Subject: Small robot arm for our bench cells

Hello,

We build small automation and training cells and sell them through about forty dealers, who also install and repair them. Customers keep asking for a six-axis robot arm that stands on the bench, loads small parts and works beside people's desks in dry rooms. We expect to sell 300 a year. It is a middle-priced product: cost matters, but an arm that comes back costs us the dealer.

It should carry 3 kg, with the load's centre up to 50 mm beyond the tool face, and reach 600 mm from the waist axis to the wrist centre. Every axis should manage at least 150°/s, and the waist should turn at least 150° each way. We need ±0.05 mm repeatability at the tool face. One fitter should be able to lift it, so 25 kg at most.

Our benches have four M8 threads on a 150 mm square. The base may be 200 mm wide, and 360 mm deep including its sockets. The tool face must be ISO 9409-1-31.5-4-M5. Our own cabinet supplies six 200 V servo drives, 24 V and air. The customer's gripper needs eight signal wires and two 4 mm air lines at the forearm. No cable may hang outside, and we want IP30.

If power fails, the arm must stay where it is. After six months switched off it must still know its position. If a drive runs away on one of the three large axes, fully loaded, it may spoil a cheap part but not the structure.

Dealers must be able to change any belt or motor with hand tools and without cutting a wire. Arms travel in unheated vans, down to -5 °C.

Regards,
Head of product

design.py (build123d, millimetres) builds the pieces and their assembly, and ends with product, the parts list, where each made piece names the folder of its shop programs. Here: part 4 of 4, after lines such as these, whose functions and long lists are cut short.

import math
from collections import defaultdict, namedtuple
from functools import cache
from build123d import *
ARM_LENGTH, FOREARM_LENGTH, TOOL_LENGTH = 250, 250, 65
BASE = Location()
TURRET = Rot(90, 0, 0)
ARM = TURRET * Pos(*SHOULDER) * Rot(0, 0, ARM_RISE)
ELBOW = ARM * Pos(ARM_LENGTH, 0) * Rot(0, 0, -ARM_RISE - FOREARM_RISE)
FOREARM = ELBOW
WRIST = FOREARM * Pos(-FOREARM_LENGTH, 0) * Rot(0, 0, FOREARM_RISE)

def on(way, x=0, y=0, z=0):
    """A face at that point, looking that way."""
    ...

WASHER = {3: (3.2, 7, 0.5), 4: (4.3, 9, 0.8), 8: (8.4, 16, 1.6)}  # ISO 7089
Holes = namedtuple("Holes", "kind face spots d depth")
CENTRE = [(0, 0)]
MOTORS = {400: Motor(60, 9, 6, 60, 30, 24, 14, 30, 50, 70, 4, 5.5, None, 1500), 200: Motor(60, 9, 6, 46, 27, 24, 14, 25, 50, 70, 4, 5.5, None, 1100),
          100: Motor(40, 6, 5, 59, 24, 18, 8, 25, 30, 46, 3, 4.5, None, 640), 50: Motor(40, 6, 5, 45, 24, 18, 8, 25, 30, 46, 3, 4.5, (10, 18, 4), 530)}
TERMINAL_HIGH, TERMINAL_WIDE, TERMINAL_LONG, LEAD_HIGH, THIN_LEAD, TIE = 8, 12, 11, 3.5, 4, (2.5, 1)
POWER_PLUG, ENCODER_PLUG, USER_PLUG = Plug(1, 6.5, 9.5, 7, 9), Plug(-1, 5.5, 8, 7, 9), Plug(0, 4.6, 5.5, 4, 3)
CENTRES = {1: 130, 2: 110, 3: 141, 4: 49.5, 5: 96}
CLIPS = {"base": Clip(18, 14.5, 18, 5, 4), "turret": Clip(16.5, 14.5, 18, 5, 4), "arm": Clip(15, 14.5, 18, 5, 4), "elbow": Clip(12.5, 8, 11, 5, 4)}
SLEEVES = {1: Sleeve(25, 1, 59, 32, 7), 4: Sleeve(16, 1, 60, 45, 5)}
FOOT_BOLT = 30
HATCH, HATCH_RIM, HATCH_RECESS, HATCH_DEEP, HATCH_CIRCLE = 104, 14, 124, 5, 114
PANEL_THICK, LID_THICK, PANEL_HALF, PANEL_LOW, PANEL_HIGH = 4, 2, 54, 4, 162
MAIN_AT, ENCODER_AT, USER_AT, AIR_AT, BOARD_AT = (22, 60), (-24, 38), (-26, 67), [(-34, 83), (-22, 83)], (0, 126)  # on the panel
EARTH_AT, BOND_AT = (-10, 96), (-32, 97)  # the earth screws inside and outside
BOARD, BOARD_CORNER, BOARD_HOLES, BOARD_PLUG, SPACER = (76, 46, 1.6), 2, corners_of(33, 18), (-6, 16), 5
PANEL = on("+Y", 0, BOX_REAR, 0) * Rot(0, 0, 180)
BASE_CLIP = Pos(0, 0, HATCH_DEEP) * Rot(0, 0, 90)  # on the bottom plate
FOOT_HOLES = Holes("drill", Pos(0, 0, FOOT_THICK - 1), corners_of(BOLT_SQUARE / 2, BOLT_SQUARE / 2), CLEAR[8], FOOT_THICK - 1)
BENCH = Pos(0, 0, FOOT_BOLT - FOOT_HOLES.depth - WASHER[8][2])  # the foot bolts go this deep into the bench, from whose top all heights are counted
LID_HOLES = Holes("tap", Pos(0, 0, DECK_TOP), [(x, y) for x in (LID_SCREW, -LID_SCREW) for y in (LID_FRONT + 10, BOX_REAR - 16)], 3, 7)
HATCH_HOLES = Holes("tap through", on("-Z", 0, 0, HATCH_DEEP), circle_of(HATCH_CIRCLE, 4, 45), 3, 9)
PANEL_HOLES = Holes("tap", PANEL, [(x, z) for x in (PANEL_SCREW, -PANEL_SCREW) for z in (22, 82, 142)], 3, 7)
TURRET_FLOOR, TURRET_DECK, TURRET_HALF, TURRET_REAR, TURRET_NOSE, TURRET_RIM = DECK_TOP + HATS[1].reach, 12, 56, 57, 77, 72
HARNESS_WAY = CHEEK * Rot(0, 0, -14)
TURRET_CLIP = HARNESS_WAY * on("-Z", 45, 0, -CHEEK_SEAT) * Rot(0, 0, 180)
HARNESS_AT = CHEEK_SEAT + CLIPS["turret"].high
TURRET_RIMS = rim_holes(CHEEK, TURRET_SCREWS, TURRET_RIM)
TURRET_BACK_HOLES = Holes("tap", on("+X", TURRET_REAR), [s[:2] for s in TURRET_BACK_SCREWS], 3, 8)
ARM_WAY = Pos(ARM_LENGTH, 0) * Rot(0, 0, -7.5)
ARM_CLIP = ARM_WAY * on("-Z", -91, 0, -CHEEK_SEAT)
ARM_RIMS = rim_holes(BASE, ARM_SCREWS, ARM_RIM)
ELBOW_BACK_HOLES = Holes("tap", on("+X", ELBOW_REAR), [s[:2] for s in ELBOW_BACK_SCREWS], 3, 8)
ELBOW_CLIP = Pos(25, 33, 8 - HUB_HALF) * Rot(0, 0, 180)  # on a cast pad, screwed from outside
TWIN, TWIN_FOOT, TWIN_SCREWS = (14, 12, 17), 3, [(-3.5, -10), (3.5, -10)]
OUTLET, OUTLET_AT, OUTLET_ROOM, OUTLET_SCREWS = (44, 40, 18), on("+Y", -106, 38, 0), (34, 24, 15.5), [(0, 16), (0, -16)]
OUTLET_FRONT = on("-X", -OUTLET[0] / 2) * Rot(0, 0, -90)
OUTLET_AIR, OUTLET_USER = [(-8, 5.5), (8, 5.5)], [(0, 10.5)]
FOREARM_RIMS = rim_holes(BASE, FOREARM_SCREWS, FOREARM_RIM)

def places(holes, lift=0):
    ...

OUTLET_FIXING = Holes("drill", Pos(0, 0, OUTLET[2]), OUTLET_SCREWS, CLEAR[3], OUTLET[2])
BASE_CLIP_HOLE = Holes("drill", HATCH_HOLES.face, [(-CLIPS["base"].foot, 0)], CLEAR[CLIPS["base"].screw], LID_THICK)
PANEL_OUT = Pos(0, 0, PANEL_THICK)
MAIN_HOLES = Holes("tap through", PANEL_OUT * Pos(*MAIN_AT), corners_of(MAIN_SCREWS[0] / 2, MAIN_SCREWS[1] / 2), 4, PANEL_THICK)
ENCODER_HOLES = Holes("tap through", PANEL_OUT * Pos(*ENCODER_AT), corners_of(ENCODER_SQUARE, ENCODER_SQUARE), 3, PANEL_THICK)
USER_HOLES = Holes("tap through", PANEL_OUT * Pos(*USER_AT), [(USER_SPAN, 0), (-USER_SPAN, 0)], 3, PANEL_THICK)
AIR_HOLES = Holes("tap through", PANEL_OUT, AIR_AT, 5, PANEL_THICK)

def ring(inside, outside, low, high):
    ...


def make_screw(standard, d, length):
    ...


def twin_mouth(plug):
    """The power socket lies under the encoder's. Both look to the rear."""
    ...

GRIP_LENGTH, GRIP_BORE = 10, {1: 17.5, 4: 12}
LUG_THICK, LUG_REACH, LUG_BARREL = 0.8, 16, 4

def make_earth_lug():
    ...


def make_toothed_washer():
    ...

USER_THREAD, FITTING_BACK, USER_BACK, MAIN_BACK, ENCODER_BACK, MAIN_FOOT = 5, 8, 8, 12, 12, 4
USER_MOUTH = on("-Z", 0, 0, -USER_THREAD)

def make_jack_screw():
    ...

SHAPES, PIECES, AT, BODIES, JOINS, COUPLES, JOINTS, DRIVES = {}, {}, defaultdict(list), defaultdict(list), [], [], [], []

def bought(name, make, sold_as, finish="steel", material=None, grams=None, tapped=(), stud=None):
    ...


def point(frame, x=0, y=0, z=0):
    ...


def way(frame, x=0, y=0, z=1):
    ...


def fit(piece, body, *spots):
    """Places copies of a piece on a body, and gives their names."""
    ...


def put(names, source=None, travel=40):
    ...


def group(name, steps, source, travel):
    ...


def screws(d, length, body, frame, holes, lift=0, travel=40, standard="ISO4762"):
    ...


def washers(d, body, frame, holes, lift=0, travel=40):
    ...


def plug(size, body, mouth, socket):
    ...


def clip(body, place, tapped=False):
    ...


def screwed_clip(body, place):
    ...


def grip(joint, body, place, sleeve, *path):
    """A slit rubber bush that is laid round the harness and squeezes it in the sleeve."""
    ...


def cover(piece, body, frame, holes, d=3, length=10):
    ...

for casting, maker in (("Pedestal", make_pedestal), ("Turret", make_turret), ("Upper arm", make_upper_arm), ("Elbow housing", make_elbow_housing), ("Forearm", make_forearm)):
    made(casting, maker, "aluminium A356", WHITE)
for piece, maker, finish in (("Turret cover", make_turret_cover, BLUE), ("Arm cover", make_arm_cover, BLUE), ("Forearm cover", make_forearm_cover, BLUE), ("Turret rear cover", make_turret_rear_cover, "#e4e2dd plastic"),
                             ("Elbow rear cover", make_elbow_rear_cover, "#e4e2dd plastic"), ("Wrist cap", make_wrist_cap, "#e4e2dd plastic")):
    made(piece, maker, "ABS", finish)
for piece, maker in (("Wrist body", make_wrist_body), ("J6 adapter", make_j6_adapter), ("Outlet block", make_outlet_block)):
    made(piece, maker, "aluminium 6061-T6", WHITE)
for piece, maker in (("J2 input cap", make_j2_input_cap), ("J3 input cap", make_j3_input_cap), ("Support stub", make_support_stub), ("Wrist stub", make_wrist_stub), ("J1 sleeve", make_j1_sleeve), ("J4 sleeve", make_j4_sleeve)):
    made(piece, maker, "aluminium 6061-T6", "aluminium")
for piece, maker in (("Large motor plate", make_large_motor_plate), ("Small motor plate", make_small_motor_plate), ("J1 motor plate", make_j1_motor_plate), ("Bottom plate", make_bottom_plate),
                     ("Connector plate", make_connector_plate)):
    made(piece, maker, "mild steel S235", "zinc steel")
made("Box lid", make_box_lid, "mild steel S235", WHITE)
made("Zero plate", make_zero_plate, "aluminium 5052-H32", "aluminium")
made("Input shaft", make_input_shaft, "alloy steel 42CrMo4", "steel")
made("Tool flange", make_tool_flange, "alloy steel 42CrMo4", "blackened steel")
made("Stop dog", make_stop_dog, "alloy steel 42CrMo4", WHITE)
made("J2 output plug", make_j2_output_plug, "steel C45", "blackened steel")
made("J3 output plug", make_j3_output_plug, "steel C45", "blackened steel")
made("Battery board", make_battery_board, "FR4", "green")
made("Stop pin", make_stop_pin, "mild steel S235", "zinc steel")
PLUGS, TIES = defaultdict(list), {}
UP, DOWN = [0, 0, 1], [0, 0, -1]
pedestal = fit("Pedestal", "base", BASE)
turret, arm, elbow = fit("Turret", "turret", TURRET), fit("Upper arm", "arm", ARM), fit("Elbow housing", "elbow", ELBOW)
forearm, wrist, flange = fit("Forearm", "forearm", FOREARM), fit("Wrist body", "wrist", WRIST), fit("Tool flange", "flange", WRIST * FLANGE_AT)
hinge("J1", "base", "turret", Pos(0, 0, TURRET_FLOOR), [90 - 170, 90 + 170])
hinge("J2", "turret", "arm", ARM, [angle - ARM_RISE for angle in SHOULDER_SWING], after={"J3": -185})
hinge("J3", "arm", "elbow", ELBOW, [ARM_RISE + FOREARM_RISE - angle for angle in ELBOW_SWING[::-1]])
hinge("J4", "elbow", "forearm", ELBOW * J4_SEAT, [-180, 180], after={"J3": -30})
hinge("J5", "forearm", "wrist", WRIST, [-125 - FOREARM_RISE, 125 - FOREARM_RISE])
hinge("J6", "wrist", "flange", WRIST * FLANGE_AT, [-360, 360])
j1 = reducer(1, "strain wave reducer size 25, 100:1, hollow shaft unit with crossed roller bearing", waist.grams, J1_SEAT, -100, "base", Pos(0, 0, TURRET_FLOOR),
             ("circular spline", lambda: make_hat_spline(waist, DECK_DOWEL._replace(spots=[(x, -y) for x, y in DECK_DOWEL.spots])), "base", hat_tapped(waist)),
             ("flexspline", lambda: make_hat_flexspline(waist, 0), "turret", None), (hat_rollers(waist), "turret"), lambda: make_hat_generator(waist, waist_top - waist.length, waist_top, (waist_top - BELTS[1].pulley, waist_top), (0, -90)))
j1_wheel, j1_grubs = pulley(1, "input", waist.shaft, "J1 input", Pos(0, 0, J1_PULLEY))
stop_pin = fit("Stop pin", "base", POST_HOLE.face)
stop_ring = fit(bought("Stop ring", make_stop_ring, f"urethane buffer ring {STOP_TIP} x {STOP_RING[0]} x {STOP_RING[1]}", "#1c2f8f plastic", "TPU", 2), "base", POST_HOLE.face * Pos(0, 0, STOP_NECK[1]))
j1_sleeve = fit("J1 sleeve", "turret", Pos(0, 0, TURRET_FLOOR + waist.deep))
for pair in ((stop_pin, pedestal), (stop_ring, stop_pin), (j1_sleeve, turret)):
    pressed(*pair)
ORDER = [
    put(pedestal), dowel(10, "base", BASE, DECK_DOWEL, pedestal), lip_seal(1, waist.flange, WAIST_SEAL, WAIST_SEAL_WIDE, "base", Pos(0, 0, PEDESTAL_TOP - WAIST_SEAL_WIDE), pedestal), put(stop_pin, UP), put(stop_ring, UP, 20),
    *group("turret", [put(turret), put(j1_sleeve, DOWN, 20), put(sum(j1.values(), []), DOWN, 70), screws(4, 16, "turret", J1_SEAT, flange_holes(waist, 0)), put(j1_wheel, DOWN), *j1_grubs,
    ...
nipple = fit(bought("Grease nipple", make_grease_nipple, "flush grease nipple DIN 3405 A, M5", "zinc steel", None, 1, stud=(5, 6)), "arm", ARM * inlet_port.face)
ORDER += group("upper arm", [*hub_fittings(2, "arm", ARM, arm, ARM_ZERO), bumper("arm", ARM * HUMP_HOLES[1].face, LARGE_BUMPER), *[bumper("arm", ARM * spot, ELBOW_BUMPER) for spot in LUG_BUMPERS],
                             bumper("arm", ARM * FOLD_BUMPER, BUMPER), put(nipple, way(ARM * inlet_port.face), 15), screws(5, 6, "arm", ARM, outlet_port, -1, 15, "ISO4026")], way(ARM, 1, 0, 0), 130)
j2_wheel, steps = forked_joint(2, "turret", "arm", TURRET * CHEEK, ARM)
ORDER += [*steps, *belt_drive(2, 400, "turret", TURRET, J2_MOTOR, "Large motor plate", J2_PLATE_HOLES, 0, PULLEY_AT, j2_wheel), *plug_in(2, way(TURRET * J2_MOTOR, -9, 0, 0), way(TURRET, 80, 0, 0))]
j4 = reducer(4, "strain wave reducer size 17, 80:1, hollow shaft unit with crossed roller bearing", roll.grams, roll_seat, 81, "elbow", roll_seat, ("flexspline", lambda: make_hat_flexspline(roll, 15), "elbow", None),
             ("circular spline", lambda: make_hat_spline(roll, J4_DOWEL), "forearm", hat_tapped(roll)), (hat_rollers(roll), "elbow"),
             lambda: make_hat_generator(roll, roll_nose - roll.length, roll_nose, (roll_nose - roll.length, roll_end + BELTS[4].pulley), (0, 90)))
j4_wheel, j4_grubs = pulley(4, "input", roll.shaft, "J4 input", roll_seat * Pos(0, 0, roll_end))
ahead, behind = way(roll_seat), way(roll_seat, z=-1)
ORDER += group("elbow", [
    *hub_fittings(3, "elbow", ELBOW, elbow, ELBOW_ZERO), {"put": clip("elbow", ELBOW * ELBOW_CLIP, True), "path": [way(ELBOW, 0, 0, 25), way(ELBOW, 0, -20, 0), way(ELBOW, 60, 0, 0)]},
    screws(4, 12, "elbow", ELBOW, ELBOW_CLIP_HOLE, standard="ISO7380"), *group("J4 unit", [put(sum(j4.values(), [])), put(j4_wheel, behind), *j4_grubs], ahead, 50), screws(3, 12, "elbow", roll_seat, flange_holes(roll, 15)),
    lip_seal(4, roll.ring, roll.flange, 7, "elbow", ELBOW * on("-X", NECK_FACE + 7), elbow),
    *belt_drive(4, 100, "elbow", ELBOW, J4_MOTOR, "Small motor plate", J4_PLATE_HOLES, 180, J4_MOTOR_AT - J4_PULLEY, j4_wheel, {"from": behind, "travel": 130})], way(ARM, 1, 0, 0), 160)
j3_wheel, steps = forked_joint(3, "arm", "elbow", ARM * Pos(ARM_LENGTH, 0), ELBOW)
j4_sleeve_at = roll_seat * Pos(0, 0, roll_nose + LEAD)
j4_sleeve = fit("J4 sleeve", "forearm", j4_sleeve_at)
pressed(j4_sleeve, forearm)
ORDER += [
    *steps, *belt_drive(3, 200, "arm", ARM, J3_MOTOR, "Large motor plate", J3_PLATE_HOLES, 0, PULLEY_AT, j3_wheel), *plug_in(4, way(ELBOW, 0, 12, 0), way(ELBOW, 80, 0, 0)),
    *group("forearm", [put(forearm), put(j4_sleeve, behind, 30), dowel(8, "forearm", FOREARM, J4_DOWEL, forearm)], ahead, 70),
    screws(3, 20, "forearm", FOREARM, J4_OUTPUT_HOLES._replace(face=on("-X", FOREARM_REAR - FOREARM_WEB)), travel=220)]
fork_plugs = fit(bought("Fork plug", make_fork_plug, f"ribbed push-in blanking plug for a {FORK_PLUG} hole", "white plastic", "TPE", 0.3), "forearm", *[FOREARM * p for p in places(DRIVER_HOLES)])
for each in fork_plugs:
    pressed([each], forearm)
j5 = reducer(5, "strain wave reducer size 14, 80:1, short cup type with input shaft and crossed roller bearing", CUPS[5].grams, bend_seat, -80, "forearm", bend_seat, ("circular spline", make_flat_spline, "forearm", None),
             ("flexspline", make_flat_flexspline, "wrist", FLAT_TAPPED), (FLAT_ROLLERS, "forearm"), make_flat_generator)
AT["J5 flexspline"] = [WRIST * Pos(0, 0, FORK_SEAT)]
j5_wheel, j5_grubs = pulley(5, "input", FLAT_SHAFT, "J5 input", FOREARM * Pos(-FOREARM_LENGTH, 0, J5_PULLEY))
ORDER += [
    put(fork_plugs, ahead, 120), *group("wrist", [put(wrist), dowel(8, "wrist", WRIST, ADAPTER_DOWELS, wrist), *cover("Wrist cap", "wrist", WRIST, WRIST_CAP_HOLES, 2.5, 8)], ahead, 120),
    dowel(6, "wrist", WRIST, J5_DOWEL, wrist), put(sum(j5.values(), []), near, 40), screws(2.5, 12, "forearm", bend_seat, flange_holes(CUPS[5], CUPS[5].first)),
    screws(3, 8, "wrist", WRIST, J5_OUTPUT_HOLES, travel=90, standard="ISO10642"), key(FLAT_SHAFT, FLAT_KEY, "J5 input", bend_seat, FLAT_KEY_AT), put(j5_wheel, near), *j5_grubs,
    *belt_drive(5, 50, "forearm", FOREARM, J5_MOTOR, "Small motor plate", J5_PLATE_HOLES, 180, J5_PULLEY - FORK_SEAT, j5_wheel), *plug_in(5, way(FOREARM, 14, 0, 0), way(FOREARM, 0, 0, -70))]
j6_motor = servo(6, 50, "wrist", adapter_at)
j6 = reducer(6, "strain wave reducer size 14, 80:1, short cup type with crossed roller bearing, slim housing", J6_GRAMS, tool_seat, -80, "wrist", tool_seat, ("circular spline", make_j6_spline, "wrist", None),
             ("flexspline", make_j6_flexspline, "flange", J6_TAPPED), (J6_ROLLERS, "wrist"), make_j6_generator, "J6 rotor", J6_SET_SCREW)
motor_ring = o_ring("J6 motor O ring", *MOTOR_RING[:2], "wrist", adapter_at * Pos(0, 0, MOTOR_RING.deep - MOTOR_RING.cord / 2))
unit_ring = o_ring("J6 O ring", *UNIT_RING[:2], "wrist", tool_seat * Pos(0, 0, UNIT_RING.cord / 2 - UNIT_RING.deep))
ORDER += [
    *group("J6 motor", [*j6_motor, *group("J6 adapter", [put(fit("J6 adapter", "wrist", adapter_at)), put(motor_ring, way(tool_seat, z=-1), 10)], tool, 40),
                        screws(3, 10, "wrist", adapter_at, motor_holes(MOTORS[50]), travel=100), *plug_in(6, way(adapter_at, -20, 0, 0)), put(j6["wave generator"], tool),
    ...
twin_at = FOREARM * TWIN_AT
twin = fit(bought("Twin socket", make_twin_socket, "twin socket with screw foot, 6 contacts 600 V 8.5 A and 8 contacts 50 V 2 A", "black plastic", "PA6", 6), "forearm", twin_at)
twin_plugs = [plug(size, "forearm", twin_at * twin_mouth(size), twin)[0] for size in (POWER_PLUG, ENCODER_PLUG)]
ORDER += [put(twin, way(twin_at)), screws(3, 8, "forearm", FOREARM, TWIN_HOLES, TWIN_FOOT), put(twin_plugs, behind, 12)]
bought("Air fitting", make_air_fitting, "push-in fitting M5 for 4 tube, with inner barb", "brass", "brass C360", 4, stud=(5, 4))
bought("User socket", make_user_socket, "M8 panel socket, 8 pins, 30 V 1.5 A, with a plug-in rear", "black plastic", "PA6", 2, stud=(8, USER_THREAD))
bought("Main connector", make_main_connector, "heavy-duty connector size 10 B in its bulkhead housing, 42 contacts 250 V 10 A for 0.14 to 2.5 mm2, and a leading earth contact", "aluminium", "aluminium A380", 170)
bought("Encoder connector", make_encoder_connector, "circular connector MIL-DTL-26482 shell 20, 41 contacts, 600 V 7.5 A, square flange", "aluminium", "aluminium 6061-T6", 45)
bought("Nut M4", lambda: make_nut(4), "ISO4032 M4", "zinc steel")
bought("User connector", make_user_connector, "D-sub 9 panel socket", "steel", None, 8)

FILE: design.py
bought("Jack screw", make_jack_screw, "D-sub jack screw, M3 stud", "zinc steel", None, 1, stud=(3, PANEL_THICK + 1))
bought("Earth lug", make_earth_lug, "crimped ring lug M4 for 1.5 mm2 earth wire", "tin", "copper")
bought("Toothed lock washer", make_toothed_washer, "toothed lock washer DIN 6797 A, M4", "zinc steel", "spring steel")
bought("Board spacer", lambda: ring(3.2, 6, 0, SPACER), f"spacer 3.2 x 6 x {SPACER}, nylon", "white plastic", "PA6")
outlet_at, board_at = FOREARM * OUTLET_AT, PANEL * on("-Z", *BOARD_AT, -SPACER)
outlet_air, outlet_user = [outlet_at * OUTLET_FRONT * Pos(*spot) for spot in OUTLET_AIR], outlet_at * OUTLET_FRONT * Pos(*OUTLET_USER[0])
panel_air, main_at, encoder_at, user_at = [PANEL * p for p in places(AIR_HOLES)], PANEL * MAIN_HOLES.face, PANEL * ENCODER_HOLES.face, PANEL * USER_HOLES.face
earth_at, bond = PANEL * on("-Z", *EARTH_AT), Holes("drill", PANEL_OUT, [BOND_AT], 0, 0)
lug_at = earth_at * Pos(0, 0, WASHER[4][2]) * Rot(0, 0, 90)
rear, inward, board_holes = way(PANEL), way(PANEL, z=-1), Holes("drill", BASE, BOARD_HOLES, 0, 0)
user_socket = fit("User socket", "forearm", outlet_user)
ORDER += [
    *group("outlet", [put(fit("Outlet block", "forearm", outlet_at)), put(fit("Air fitting", "forearm", *outlet_air), ahead), put(user_socket, ahead),
                      put(plug(USER_PLUG, "forearm", outlet_user * USER_MOUTH, user_socket), behind, 10)], way(outlet_at), 20),
    screws(3, 16, "forearm", outlet_at, OUTLET_FIXING, -8),
    *group("connector plate", [
        put(fit("Connector plate", "base", PANEL)), put(fit("Main connector", "base", main_at), rear), screws(4, 8, "base", PANEL, MAIN_HOLES, MAIN_FOOT), put(fit("Encoder connector", "base", encoder_at), rear),
        screws(3, 6, "base", PANEL, ENCODER_HOLES, 3), put(fit("User connector", "base", user_at), rear),
        put(fit("Toothed lock washer", "base", PANEL * places(bond)[0]), rear), washers(4, "base", PANEL, bond, WASHER[4][2]), screws(4, 8, "base", PANEL, bond, 2 * WASHER[4][2]),
        put(fit("Jack screw", "base", *[PANEL * p for p in places(USER_HOLES, 1)]), rear), put(fit("Air fitting", "base", *panel_air), rear), put(fit("Toothed lock washer", "base", earth_at), inward), put(fit("Earth lug", "base", lug_at), inward),
        screws(4, 6, "base", lug_at, Holes("drill", BASE, CENTRE, 0, 0), LUG_THICK), put(fit("Board spacer", "base", *[board_at * p for p in places(board_holes, -SPACER)]), inward),
        put(fit("Battery board", "base", board_at), inward), screws(3, 10, "base", board_at, board_holes, BOARD[2])], rear, 40),
    screws(3, 8, "base", BASE, PANEL_HOLES, PANEL_THICK), put(fit("Box lid", "base", LID_HOLES.face), UP, 10), screws(3, 8, "base", BASE, LID_HOLES, LID_THICK, standard="ISO7380"),
    *group("bottom plate", [put(fit("Bottom plate", "base", HATCH_HOLES.face)), put(clip("base", BASE_CLIP), UP), screws(4, 12, "base", BASE, BASE_CLIP_HOLE, LID_THICK, standard="ISO7380"),
                            put(fit("Nut M4", "base", BASE_CLIP * Pos(0, CLIPS["base"].foot, CLIPS["base"].pad)), UP, 10)], DOWN, 45),
    screws(3, 8, "base", BASE, HATCH_HOLES, LID_THICK, standard="ISO7380"),
    grip(1, "turret", Pos(0, 0, TURRET_FLOOR - 4), j1_sleeve, [0, 0, 18], [90, 0, 0]), grip(4, "forearm", j4_sleeve_at * Pos(0, 0, SLEEVES[4].deep - GRIP_LENGTH), j4_sleeve, way(FOREARM, -18, 0, 0), way(FOREARM, 0, 0, -70)),
    *screwed_clip("turret", TURRET * TURRET_CLIP), *screwed_clip("arm", ARM * ARM_CLIP),
    *[step for piece, body, frame, rims in (("Turret cover", "turret", TURRET, TURRET_RIMS), ("Arm cover", "arm", ARM, ARM_RIMS), ("Forearm cover", "forearm", FOREARM, FOREARM_RIMS)) for rim in rims for step in cover(piece, body, frame, rim)],
    *cover("Turret rear cover", "turret", TURRET, TURRET_BACK_HOLES), *cover("Elbow rear cover", "elbow", ELBOW, ELBOW_BACK_HOLES)]
bought("Foot bolt", lambda: make_screw("ISO4762", 8, FOOT_BOLT), f"ISO4762 M8x{FOOT_BOLT}", "stainless steel 304")
foot_washers, foot_bolts = washers(8, "base", BASE, FOOT_HOLES)["put"], fit("Foot bolt", "base", *places(FOOT_HOLES, WASHER[8][2]))
ORDER += [{"put": [name], "path": [[0, 0, 35], [x, 0, 0]]} for names in (foot_washers, foot_bolts) for name, (x, _) in zip(names, FOOT_HOLES.spots)]


# ================================================================ harness
BEND = 3.2  # cable diameters
FRAMES = {"base": BASE, "turret": TURRET, "arm": ARM, "elbow": ELBOW, "forearm": FOREARM, "wrist": WRIST}
Corner = namedtuple("Corner", "body point radius", defaults=[0])


def at(frame, x, y, z):
    return Vector(point(frame, x, y, z))


def via(body, *points):
    """Corners in a link's own view; a fourth number is a bend's radius."""
    return [Corner(body, at(FRAMES[body], *p[:3]), *p[3:]) for p in points]


def route(corners, radius=0):
    """Straight runs between the corners and an arc at each, as stations: corner, point, heading."""
    runs = [(b.point - a.point).normalized() for a, b in zip(corners, corners[1:])]
    stations = [(corners[0], corners[0].point, runs[0])]
    for corner, come, go in zip(corners[1:], runs, runs[1:]):
        half = math.radians(come.get_angle(go)) / 2
        reach = max((corner.radius or radius) * math.tan(half), 1.5)
        middle = [(corner, corner.point + (go - come).normalized() * (reach * math.tan(half / 2)), (come + go).normalized())] if half > 0.4 else []
        stations += [(corner, corner.point - come * reach, come), *middle, (corner, corner.point + go * reach, go)]
    return [*stations, (corners[-1], corners[-1].point, runs[-1])]


# The middle of the bundle. It is held by a clip in the pedestal, the turret, the upper arm and the elbow, and by a grip in each sleeve, so that each joint has a free length of its own:
#   J1 610, coiled in the pedestal; J2 285 and J3 215, each with a bow in the hub; J4 345, looped in the elbow housing; J5 230, looped round the stub from the twin socket to the J6 motor's tie.
# The coil and the loops wind and unwind, and so take much of the turn by bending. Were it all twist, it would be 280 degrees a metre each way at J1, 380 at J2 and under 560 at J3 to J5.
# So no line is a jacketed cable: each is a bunch of fine-stranded ETFE cores, greased and loose in a braided sleeve, with served screens, and is drawn as one round line
BASE_RUN, ELBOW_RUN = HATCH_DEEP + CLIPS["base"].high, (ELBOW_CLIP.position.Y, ELBOW_CLIP.position.Z + CLIPS["elbow"].high)
PAST_J1, IN_J2, IN_J3, PAST_J4 = *via("turret", (0, TURRET_FLOOR + 3, 0)), *via("arm", (0, 0, -38)), *via("elbow", (0, 0, -44)), *via("forearm", (-98, 0, 0))
TRUNK = [*via("base", (0, 4, BASE_RUN), (0, -31, BASE_RUN, 25), (53, -31, 27, 25), (52, 48, 44, 46), (-48, 48, 62, 46), (-48, -48, 76, 46), (48, -48, 88, 46), (48, 49, 98, 22), (0, 49, 103, 23), (0, 0, 106, 23)), PAST_J1,
         *via("turret", (0, 218, 0, 23), (-51, 223, -9, 23), (-47, 260, -26, 23)), Corner("turret", at(TURRET * HARNESS_WAY, 85, 0, -HARNESS_AT), 23), Corner("turret", at(ARM, 0, 0, -HARNESS_AT), 24), IN_J2,
         *via("arm", (0, 0, 2, 26), (83, 27, -22, 26)), Corner("arm", at(ARM * ARM_WAY, -162, 0, -HARNESS_AT), 26), Corner("arm", at(ELBOW, 0, 0, -HARNESS_AT), 21), IN_J3,
         *via("elbow", (0, 0, -17, 20), (48, -10, -22, 19), (46, *ELBOW_RUN, 18), (-41, *ELBOW_RUN, 18), (-41, 33, 12, 18), (46, 33, 13, 18), (47, -5, 0, 18), (-15, 0, 0, 18)), PAST_J4]
PARTINGS = [PAST_J1, IN_J2, IN_J3, PAST_J4]
CLOCKING, TWISTS = -90, [0.23, -0.21, 0.52, -0.15]


def sections(corners):
    """The bundle at each station: corner, cross section, twist, and the length so far."""
    stations, length, planes = route(corners), 0, []
    across = Vector(1, 0, 0).rotate(Axis((0, 0, 0), stations[0][2]), CLOCKING)
    for (_, last, come), (corner, here, go) in zip([stations[0], *stations], stations):
        mitre, run, twist = (come + go).normalized(), (here - last).length, next(rate for rate, end in zip(TWISTS, PARTINGS) if corners.index(corner) <= corners.index(end))
        across, length = (across - mitre * (2 * across.dot(mitre))).rotate(Axis((0, 0, 0), go), twist * run), length + run
        planes.append((corner, Plane(here, across, go), math.radians(twist), length))
    return planes


SECTIONS = sections(TRUNK)
PARTED_AT = [max(length for corner, _, _, length in SECTIONS if corner is end) for end in PARTINGS]


def spot_at(spots, length):
    """Where a line lies across the bundle. After each parting, the lines that are left close up."""
    spot = Vector(spots[0])
    for before, after, parted in zip(spots, spots[1:], PARTED_AT):
        share = min(max((length - parted - 20) / 80, 0), 1)
        spot += (Vector(after) - Vector(before)) * (share * share * (3 - 2 * share))
    return spot


def cable(d, finish, stations):
    return {"d": d, "finish": finish, "through": [[corner.body, [round(v, 2) for v in p + BENCH.position], [round(v, 4) for v in w]] for corner, p, w in stations]}


def loose(d, finish, corners):
    return cable(d, finish, route(corners, BEND * d))


def in_bundle(spots):
    """The stations of a line that has one spot in the bundle for each parting that it reaches."""
    stations = []
    for corner, plane, twist, length in SECTIONS:
        if length <= PARTED_AT[len(spots) - 1]:
            spot = spot_at(spots, length)
            drift = spot_at(spots, length + 1) - spot + Vector(-spot.Y * twist, spot.X * twist, 1)
            stations.append((corner, plane.from_local_coords(spot), (plane.from_local_coords(drift) - plane.origin).normalized()))
    return stations


def bundled(d, finish, head, spots, run_out, tail):
    """A line that comes by the corners of its head, lies in the bundle, runs on straight so far from its parting, and goes on by the corners of its tail."""
    middle = in_bundle(spots)
    (_, first, come), (parting, last, go) = middle[0], middle[-1]
    before = route([*head, Corner("base", first - come * 12), Corner("base", first)], BEND * d)
    after = route([Corner(parting.body, last), Corner(parting.body, last + go * run_out), *tail], BEND * d)
    return cable(d, finish, before[:-1] + middle + after[1:])


def into(body, place, end, lead):
    """The last corner before a plug or a fitting, and its end."""
    return [Corner(body, at(place, 0, 0, end + lead)), Corner(body, at(place, 0, 0, end))]


def lane(place, back, x, z, *merge):
    """From the back of a connector, past the J1 motor at this distance and height, and on by these corners."""
    return [*into("base", place, -back, -10)[::-1], *via("base", (x, CENTRES[1] + 27, z), (x, CENTRES[1] - 22, z), *merge)]


POWER, ENCODER = 0, 1
LEADS = [((d, "orange rubber"), (THIN_LEAD, "green rubber")) for d in (MOTORS[400].lead, MOTORS[100].lead)]


def to_motor(joint, side, body, lead):
    return into(body, PLUGS[joint][side][1], POWER_PLUG.out, lead)


def from_panel(side, contact, *passage):
    """Power leads pass the J1 motor on one side, encoder leads on the other."""
    place, back = ((main_at, MAIN_BACK), (encoder_at, ENCODER_BACK))[side]
    return lane(place * Pos(*contact), back, *passage)


def motor_lead(joint, side, contact, passage, spots, run_out, lead, *corners):
    """From its contacts to its motor; a J6 lead ends at the twin socket."""
    body = {2: "turret", 3: "arm", 4: "elbow"}.get(joint, "forearm")
    end = into(body, twin_at * twin_mouth((POWER_PLUG, ENCODER_PLUG)[side]), POWER_PLUG.out, lead) if joint == 6 else to_motor(joint, side, body, lead)
    return bundled(*LEADS[joint > 3][side], from_panel(side, contact, *passage), spots, run_out, via(body, *corners) + end)


def wrist_lead(side, lead_out, lead, *corners):
    """From the back of the twin socket, once round the J5 stub and through it."""
    start = into("forearm", twin_at * twin_mouth((POWER_PLUG, ENCODER_PLUG)[side]), -TWIN[0], -lead_out)[::-1]
    return loose(*LEADS[1][side], start + via("forearm", *corners) + to_motor(6, side, "wrist", lead))

# Rails; all but the last come from the cabinet:
#   200 V three-phase from six servo drives, through the main connector: J1 and J2 2.8 A, J3 1.6 A, J4 1.0 A, J5 and J6 0.6 A.
#     Each drive limits its current to its reducer's peak torque: 4.9, 3.5, 2.0, 2.4, 1.3 and 1.3 A (the largest motor alone could take 8.4 A).
#   24 V 2 A from the brake relays, 0.3 A a brake, through the main connector. With the 18 phases they take 30 of its 42 contacts.
#   Earth, through the main connector's leading contact, to the lug on the connector plate and to each motor lead's earth core, which earths its link; a second earth goes on the screw outside.
#   5 V, 0 V, an RS-485 pair and a screen for each encoder, from its drive, through the encoder connector: 30 of its 41 contacts.
#   3.6 V 0.3 mA from the battery board, spliced to the six encoder leads behind the encoder connector.
# The stop button has the drives ramp down within the reducers' peak torque; then the stop relay takes their torque off and drops the brakes (category 1).
# The fuses are in the cabinet, where each drive also guards its motor against overload.
# A power lead has three phases and earth (0.75 mm2 for J1 to J3, 0.5 for J4 to J6) and two brake wires, an encoder lead three screened pairs. Eight user wires (30 V 1 A) and two air tubes run to the outlet block.
# The harness is bought finished and tested, with its plugs on. All that passes the J4 sleeve unplugs in the forearm: at the J5 motor, the twin socket, the user socket and the two barbs.
# With the grip out, the lines are drawn back one by one, and the J4 belt or the forearm comes off with no wire cut. The lines fill 40 % of the J1 sleeve and 47 % of the J4 sleeve.
CABLES = [
    loose(*LEADS[0][POWER], from_panel(POWER, (11, 16), -45, 81, (-37, 86, 89)) + to_motor(1, POWER, "base", 23)),
    loose(*LEADS[0][ENCODER], from_panel(ENCODER, (2, 10), 42, 55, (43, 76, 84)) + to_motor(1, ENCODER, "base", 42)),
    motor_lead(2, POWER, (11, -24), (-35, 37, (3, 56, 21)), [(6.1, 1.2)], 19, 51, (42, 212, 16), (32, 230, 49)),
    motor_lead(2, ENCODER, (-8, -5), (36, 30, (24, 56, 18)), [(4.2, 5.6)], 28, 50, (39, 231, -2), (42, 240, 34)),
    motor_lead(3, POWER, (11, -16), (-38, 42, (-24, 60, 20)), [(1.8, -6), (2.4, -5)], 22, 26, (19, -26, -15), (45, -22, 8), (52, -22, 30)),
    motor_lead(3, ENCODER, (-4, -9), (36, 23, (-6, 54, 17)), [(6, -3.6), (6, -1.9)], 15, 38, (14, -30, -18), (52, -36, -8), (62, -36, 28)),
    motor_lead(4, POWER, (11, 8), (-42, 76, (18, 78, 33)), [(0.2, 6.7), (1.9, 5.8), (1.6, 5.1)], 16, 30, (-38, -4, -25), (-38, -26, -10)),
    motor_lead(4, ENCODER, (-8, 5), (37, 44, (21, 54, 32)), [(-4, 5.8), (-3.6, 5.2), (-2.7, 4.9)], 18, 41, (-30, 8, -19), (-36, -23, -18)),
    motor_lead(5, POWER, (11, -8), (-37, 51, (-18, 58, 26)), [(-3.2, -5.9), (-2.5, -5.5), (-1.3, -5.2), (0.4, -4)], 5, 20, (-112, -5, 5)),
    motor_lead(5, ENCODER, (-9, 0), (35, 34, (3, 59, 27)), [(2.1, -1.3), (2.7, 0.3), (5.4, -1.4), (3.9, -1.6)], 6, 32, (-112, 4, 6)),
    motor_lead(6, POWER, (11, 0), (-37, 60, (-10, 60, 31)), [(-6.2, -2.6), (-5.6, -2.2), (-4.8, -2.3), (-3.5, -1.9)], 16, 22, (-114, -21, -47)),
    motor_lead(6, ENCODER, (-4, 9), (32, 44, (7, 56, 35)), [(-6.5, 2.6), (-6, 2), (-5.3, 1.9), (-3.5, 2.4)], 18, 22, (-112, -14, -55)),
    wrist_lead(POWER, 11, 22, (-271, -16, -52), (-272, 20, -51), (-226, 19, -51), (-224, -15, -51), (-258, -10, -51)),
    wrist_lead(ENCODER, 12, 32, (-268, -16, -56), (-269, 15, -54), (-222, 21, -56), (-219, -11, -56), (-249, -7, -54)),
    bundled(THIN_LEAD, "grey rubber", lane(user_at, USER_BACK, 33, 66, (-5, 63, 29)), [(-1.9, -1.9), (-0.9, -1.6), (1.4, -1.9), (0.1, 0.3)], 20, into("forearm", outlet_user * USER_MOUTH, USER_PLUG.out, 19)),
    bundled(4, "blue plastic", lane(panel_air[0], FITTING_BACK, 36, 82, (9, 72, 34)), [(-2.5, 2.1), (-0.7, 2.4), (-0.6, 1.5), (0, 4.3)], 23, into("forearm", outlet_air[0], -FITTING_BACK, -23)),
    bundled(4, "blue plastic", lane(panel_air[1], FITTING_BACK, 42, 75, (15, 69, 21)), [(1.5, 2.7), (5.3, 3.3), (5, 2.5), (3.5, 2.4)], 23, into("forearm", outlet_air[1], -FITTING_BACK, -23)),
    loose(3, "green and yellow rubber", into("base", main_at * Pos(0, 25), -MAIN_BACK, -16)[::-1] + via("base", (-38, 174, 97)) + into("base", lug_at * on("-Y", 0, 0, LUG_BARREL / 2), LUG_REACH, 33)),
    loose(2, "red rubber", into("base", encoder_at * Pos(8, 7), -ENCODER_BACK, -16)[::-1] + into("base", board_at * Pos(*BOARD_PLUG), BOARD[2] + 6, 12))]


def copies(piece):
    shape = SHAPES[piece]()
    return [BENCH * place * shape for place in AT[piece]]


if __name__ == "__main__":
    assembly = Compound(children=[
        *copies("Pedestal"),  # Pedestal
        *copies("Turret"),  # Turret
        *copies("Upper arm"),  # Upper arm
        *copies("Elbow housing"),  # Elbow housing
        *copies("Forearm"),  # Forearm
        *copies("Turret cover"),  # Turret cover
        *copies("Arm cover"),  # Arm cover
        *copies("Forearm cover"),  # Forearm cover
        *copies("Turret rear cover"),  # Turret rear cover
        *copies("Elbow rear cover"),  # Elbow rear cover
        *copies("Wrist cap"),  # Wrist cap
        *copies("Wrist body"),  # Wrist body
        *copies("J6 adapter"),  # J6 adapter
        *copies("Outlet block"),  # Outlet block
        *copies("J2 input cap"),  # J2 input cap
        *copies("J3 input cap"),  # J3 input cap
        *copies("Support stub"),  # Support stub
        *copies("Wrist stub"),  # Wrist stub
        *copies("J1 sleeve"),  # J1 sleeve
        *copies("J4 sleeve"),  # J4 sleeve
        *copies("Large motor plate"),  # Large motor plate
        *copies("Small motor plate"),  # Small motor plate
        *copies("J1 motor plate"),  # J1 motor plate
        *copies("Bottom plate"),  # Bottom plate
        *copies("Connector plate"),  # Connector plate
        *copies("Box lid"),  # Box lid
        *copies("Zero plate"),  # Zero plate
        *copies("Input shaft"),  # Input shaft
        *copies("Tool flange"),  # Tool flange
        *copies("Stop dog"),  # Stop dog
        *copies("J2 output plug"),  # J2 output plug
        *copies("J3 output plug"),  # J3 output plug
        *copies("Battery board"),  # Battery board
        *copies("Stop pin"),  # Stop pin
        *copies("J1 circular spline"),  # J1 circular spline
        *copies("J1 flexspline"),  # J1 flexspline
        *copies("J1 output bearing"),  # J1 output bearing
        *copies("J1 wave generator"),  # J1 wave generator
        *copies("J1 input pulley"),  # J1 input pulley
        *copies("Set screw M4x5"),  # Set screw M4x5
        *copies("Stop ring"),  # Stop ring
        *copies("Dowel 4x10"),  # Dowel 4x10
        *copies("J1 lip seal"),  # J1 lip seal
        *copies("Cap screw M4x16"),  # Cap screw M4x16
        *copies("Large bumper"),  # Large bumper
        *copies("Dowel 8x20"),  # Dowel 8x20
        *copies("Cap screw M5x12"),  # Cap screw M5x12
        *copies("Cap screw M5x16"),  # Cap screw M5x16
        *copies("Motor 400 W stator"),  # Motor 400 W stator
        *copies("Motor 400 W brake"),  # Motor 400 W brake
        *copies("Motor 400 W encoder"),  # Motor 400 W encoder
        *copies("Motor 400 W rotor"),  # Motor 400 W rotor
        *copies("Motor plug"),  # Motor plug
        *copies("Encoder plug"),  # Encoder plug
        *copies("Lead tie 60"),  # Lead tie 60
        *copies("Key 5x14"),  # Key 5x14
        *copies("J1 motor pulley"),  # J1 motor pulley
        *copies("Cap screw M4x10"),  # Cap screw M4x10
        *copies("J1 belt"),  # J1 belt
        *copies("Washer M4"),  # Washer M4
        *copies("Cap screw M4x12"),  # Cap screw M4x12
        *copies("Grease nipple"),  # Grease nipple
        *copies("J2 lip seal"),  # J2 lip seal
        *copies("Button screw M2.5x4"),  # Button screw M2.5x4
        *copies("Elbow bumper"),  # Elbow bumper
        *copies("Bumper"),  # Bumper
        *copies("Set screw M5x6"),  # Set screw M5x6
        *copies("J2 circular spline"),  # J2 circular spline
        *copies("J2 flexspline"),  # J2 flexspline
        *copies("J2 output bearing"),  # J2 output bearing
        *copies("J2 wave generator"),  # J2 wave generator
        *copies("Bearing 688 inner ring"),  # Bearing 688 inner ring
        *copies("Bearing 688 outer ring"),  # Bearing 688 outer ring
        *copies("Bearing 6801 inner ring"),  # Bearing 6801 inner ring
        *copies("Bearing 6801 outer ring"),  # Bearing 6801 outer ring
        *copies("Snap ring"),  # Snap ring
        *copies("J2 O ring"),  # J2 O ring
        *copies("J2 input pulley"),  # J2 input pulley
        *copies("Cap screw M6x20"),  # Cap screw M6x20
        *copies("Key"),  # Key
        *copies("Cap screw M4x20"),  # Cap screw M4x20
        *copies("Bearing 6808 inner ring"),  # Bearing 6808 inner ring
        *copies("Bearing 6808 outer ring"),  # Bearing 6808 outer ring
        *copies("Snap ring 40"),  # Snap ring 40
        *copies("Cable bush 32"),  # Cable bush 32
        *copies("J2 motor pulley"),  # J2 motor pulley
        *copies("J2 belt"),  # J2 belt
        *copies("J4 flexspline"),  # J4 flexspline
        *copies("J4 circular spline"),  # J4 circular spline
        *copies("J4 output bearing"),  # J4 output bearing
        *copies("J4 wave generator"),  # J4 wave generator
        *copies("J4 input pulley"),  # J4 input pulley
        *copies("Set screw M3x3"),  # Set screw M3x3
        *copies("Dowel 3x10"),  # Dowel 3x10
        *copies("J3 lip seal"),  # J3 lip seal
        *copies("Harness clip 12.5"),  # Harness clip 12.5
        *copies("Button screw M4x12"),  # Button screw M4x12
        *copies("Cap screw M3x12"),  # Cap screw M3x12
        *copies("J4 lip seal"),  # J4 lip seal
        *copies("Motor 100 W stator"),  # Motor 100 W stator
        *copies("Motor 100 W brake"),  # Motor 100 W brake
        *copies("Motor 100 W encoder"),  # Motor 100 W encoder
        *copies("Motor 100 W rotor"),  # Motor 100 W rotor
        *copies("Lead tie 40"),  # Lead tie 40
        *copies("Key 3x14"),  # Key 3x14
        *copies("J4 motor pulley"),  # J4 motor pulley
        *copies("Cap screw M3x8"),  # Cap screw M3x8
        *copies("J4 belt"),  # J4 belt
        *copies("Washer M3"),  # Washer M3
        *copies("Cap screw M3x10"),  # Cap screw M3x10
        *copies("J3 circular spline"),  # J3 circular spline
        *copies("J3 flexspline"),  # J3 flexspline
        *copies("J3 output bearing"),  # J3 output bearing
        *copies("J3 wave generator"),  # J3 wave generator
        *copies("J3 O ring"),  # J3 O ring
        *copies("J3 input pulley"),  # J3 input pulley
        *copies("Cap screw M3x20"),  # Cap screw M3x20
        *copies("Motor 200 W stator"),  # Motor 200 W stator
        *copies("Motor 200 W brake"),  # Motor 200 W brake
        *copies("Motor 200 W encoder"),  # Motor 200 W encoder
        *copies("Motor 200 W rotor"),  # Motor 200 W rotor
        *copies("J3 motor pulley"),  # J3 motor pulley
        *copies("J3 belt"),  # J3 belt
        *copies("Dowel 3x8"),  # Dowel 3x8
        *copies("Fork plug"),  # Fork plug
        *copies("J5 circular spline"),  # J5 circular spline
        *copies("J5 flexspline"),  # J5 flexspline
        *copies("J5 output bearing"),  # J5 output bearing
        *copies("J5 wave generator"),  # J5 wave generator
        *copies("J5 input pulley"),  # J5 input pulley
        *copies("Cap screw M2.5x8"),  # Cap screw M2.5x8
        *copies("Dowel 2x6"),  # Dowel 2x6
        *copies("Cap screw M2.5x12"),  # Cap screw M2.5x12
        *copies("Countersunk screw M3x8"),  # Countersunk screw M3x8
        *copies("Key 3x8"),  # Key 3x8
        *copies("Motor 50 W stator"),  # Motor 50 W stator
        *copies("Motor 50 W brake"),  # Motor 50 W brake
        *copies("Motor 50 W encoder"),  # Motor 50 W encoder
        *copies("Motor 50 W rotor"),  # Motor 50 W rotor
        *copies("Motor 50 W oil seal"),  # Motor 50 W oil seal
        *copies("J5 motor pulley"),  # J5 motor pulley
        *copies("J5 belt"),  # J5 belt
        *copies("J6 circular spline"),  # J6 circular spline
        *copies("J6 flexspline"),  # J6 flexspline
        *copies("J6 output bearing"),  # J6 output bearing
        *copies("J6 wave generator"),  # J6 wave generator
        *copies("J6 motor O ring"),  # J6 motor O ring
        *copies("J6 O ring"),  # J6 O ring
        *copies("Cap screw M2.5x25"),  # Cap screw M2.5x25
        *copies("Bearing 6706 inner ring"),  # Bearing 6706 inner ring
        *copies("Bearing 6706 outer ring"),  # Bearing 6706 outer ring
        *copies("Snap ring 30"),  # Snap ring 30
        *copies("Cable bush 25"),  # Cable bush 25
        *copies("Twin socket"),  # Twin socket
        *copies("Air fitting"),  # Air fitting
        *copies("User socket"),  # User socket
        *copies("Main connector"),  # Main connector
        *copies("Encoder connector"),  # Encoder connector
        *copies("Nut M4"),  # Nut M4
        *copies("User connector"),  # User connector
        *copies("Jack screw"),  # Jack screw
        *copies("Earth lug"),  # Earth lug
        *copies("Toothed lock washer"),  # Toothed lock washer
        *copies("Board spacer"),  # Board spacer
        *copies("User plug"),  # User plug
        *copies("Cap screw M3x16"),  # Cap screw M3x16
        *copies("Cap screw M4x8"),  # Cap screw M4x8
        *copies("Cap screw M3x6"),  # Cap screw M3x6
        *copies("Cap screw M4x6"),  # Cap screw M4x6
        *copies("Button screw M3x8"),  # Button screw M3x8
        *copies("Harness clip 18"),  # Harness clip 18
        *copies("J1 harness grip"),  # J1 harness grip
        *copies("J4 harness grip"),  # J4 harness grip
        *copies("Harness clip 16.5"),  # Harness clip 16.5
        *copies("Harness clip 15"),  # Harness clip 15
        *copies("Foot bolt"),  # Foot bolt
        *copies("Washer M8"),  # Washer M8
    ])

    product = {
        "name": "Six-axis table robot arm, 3 kg, 600 mm",
        "yearly": 300,
        "pieces": PIECES,
        "bodies": BODIES,
        "joins": JOINS,
        "joints": JOINTS,
        "couples": COUPLES,
        "drives": sorted(DRIVES, key=lambda drive: drive["joint"]),
        "tools": [{"on": flange[0], "at": point(BENCH * WRIST, -TOOL_LENGTH), "payload_kg": 3}],
        "cables": CABLES,
        "order": ORDER,
        "stands": False,
        "mounted": pedestal + foot_bolts,
        "show": [
            {"move": {"J2": 60, "J3": -35, "J5": 45}, "seconds": 1.2},
            {"move": {"J2": 95, "J3": -40, "J5": 35, "J6": 90}, "seconds": 0.8},
            {"move": {"J2": 55, "J3": -60, "J5": 60}, "seconds": 0.7},
            {"move": {"J1": 180, "J4": 90, "J6": -180}, "seconds": 1.5},
            {"move": {"J2": 100, "J3": -75, "J4": 0, "J5": 60, "J6": 180}, "seconds": 1},
            {"move": {"J1": 0, "J2": 0, "J3": 0, "J5": 0, "J6": 0}, "seconds": 1.6}],
        "spec": {"grams": 22500, "ip": 30, "mates": [[flange[0], "PCD 31.5"], [pedestal[0], "holes 150"]]},
    }
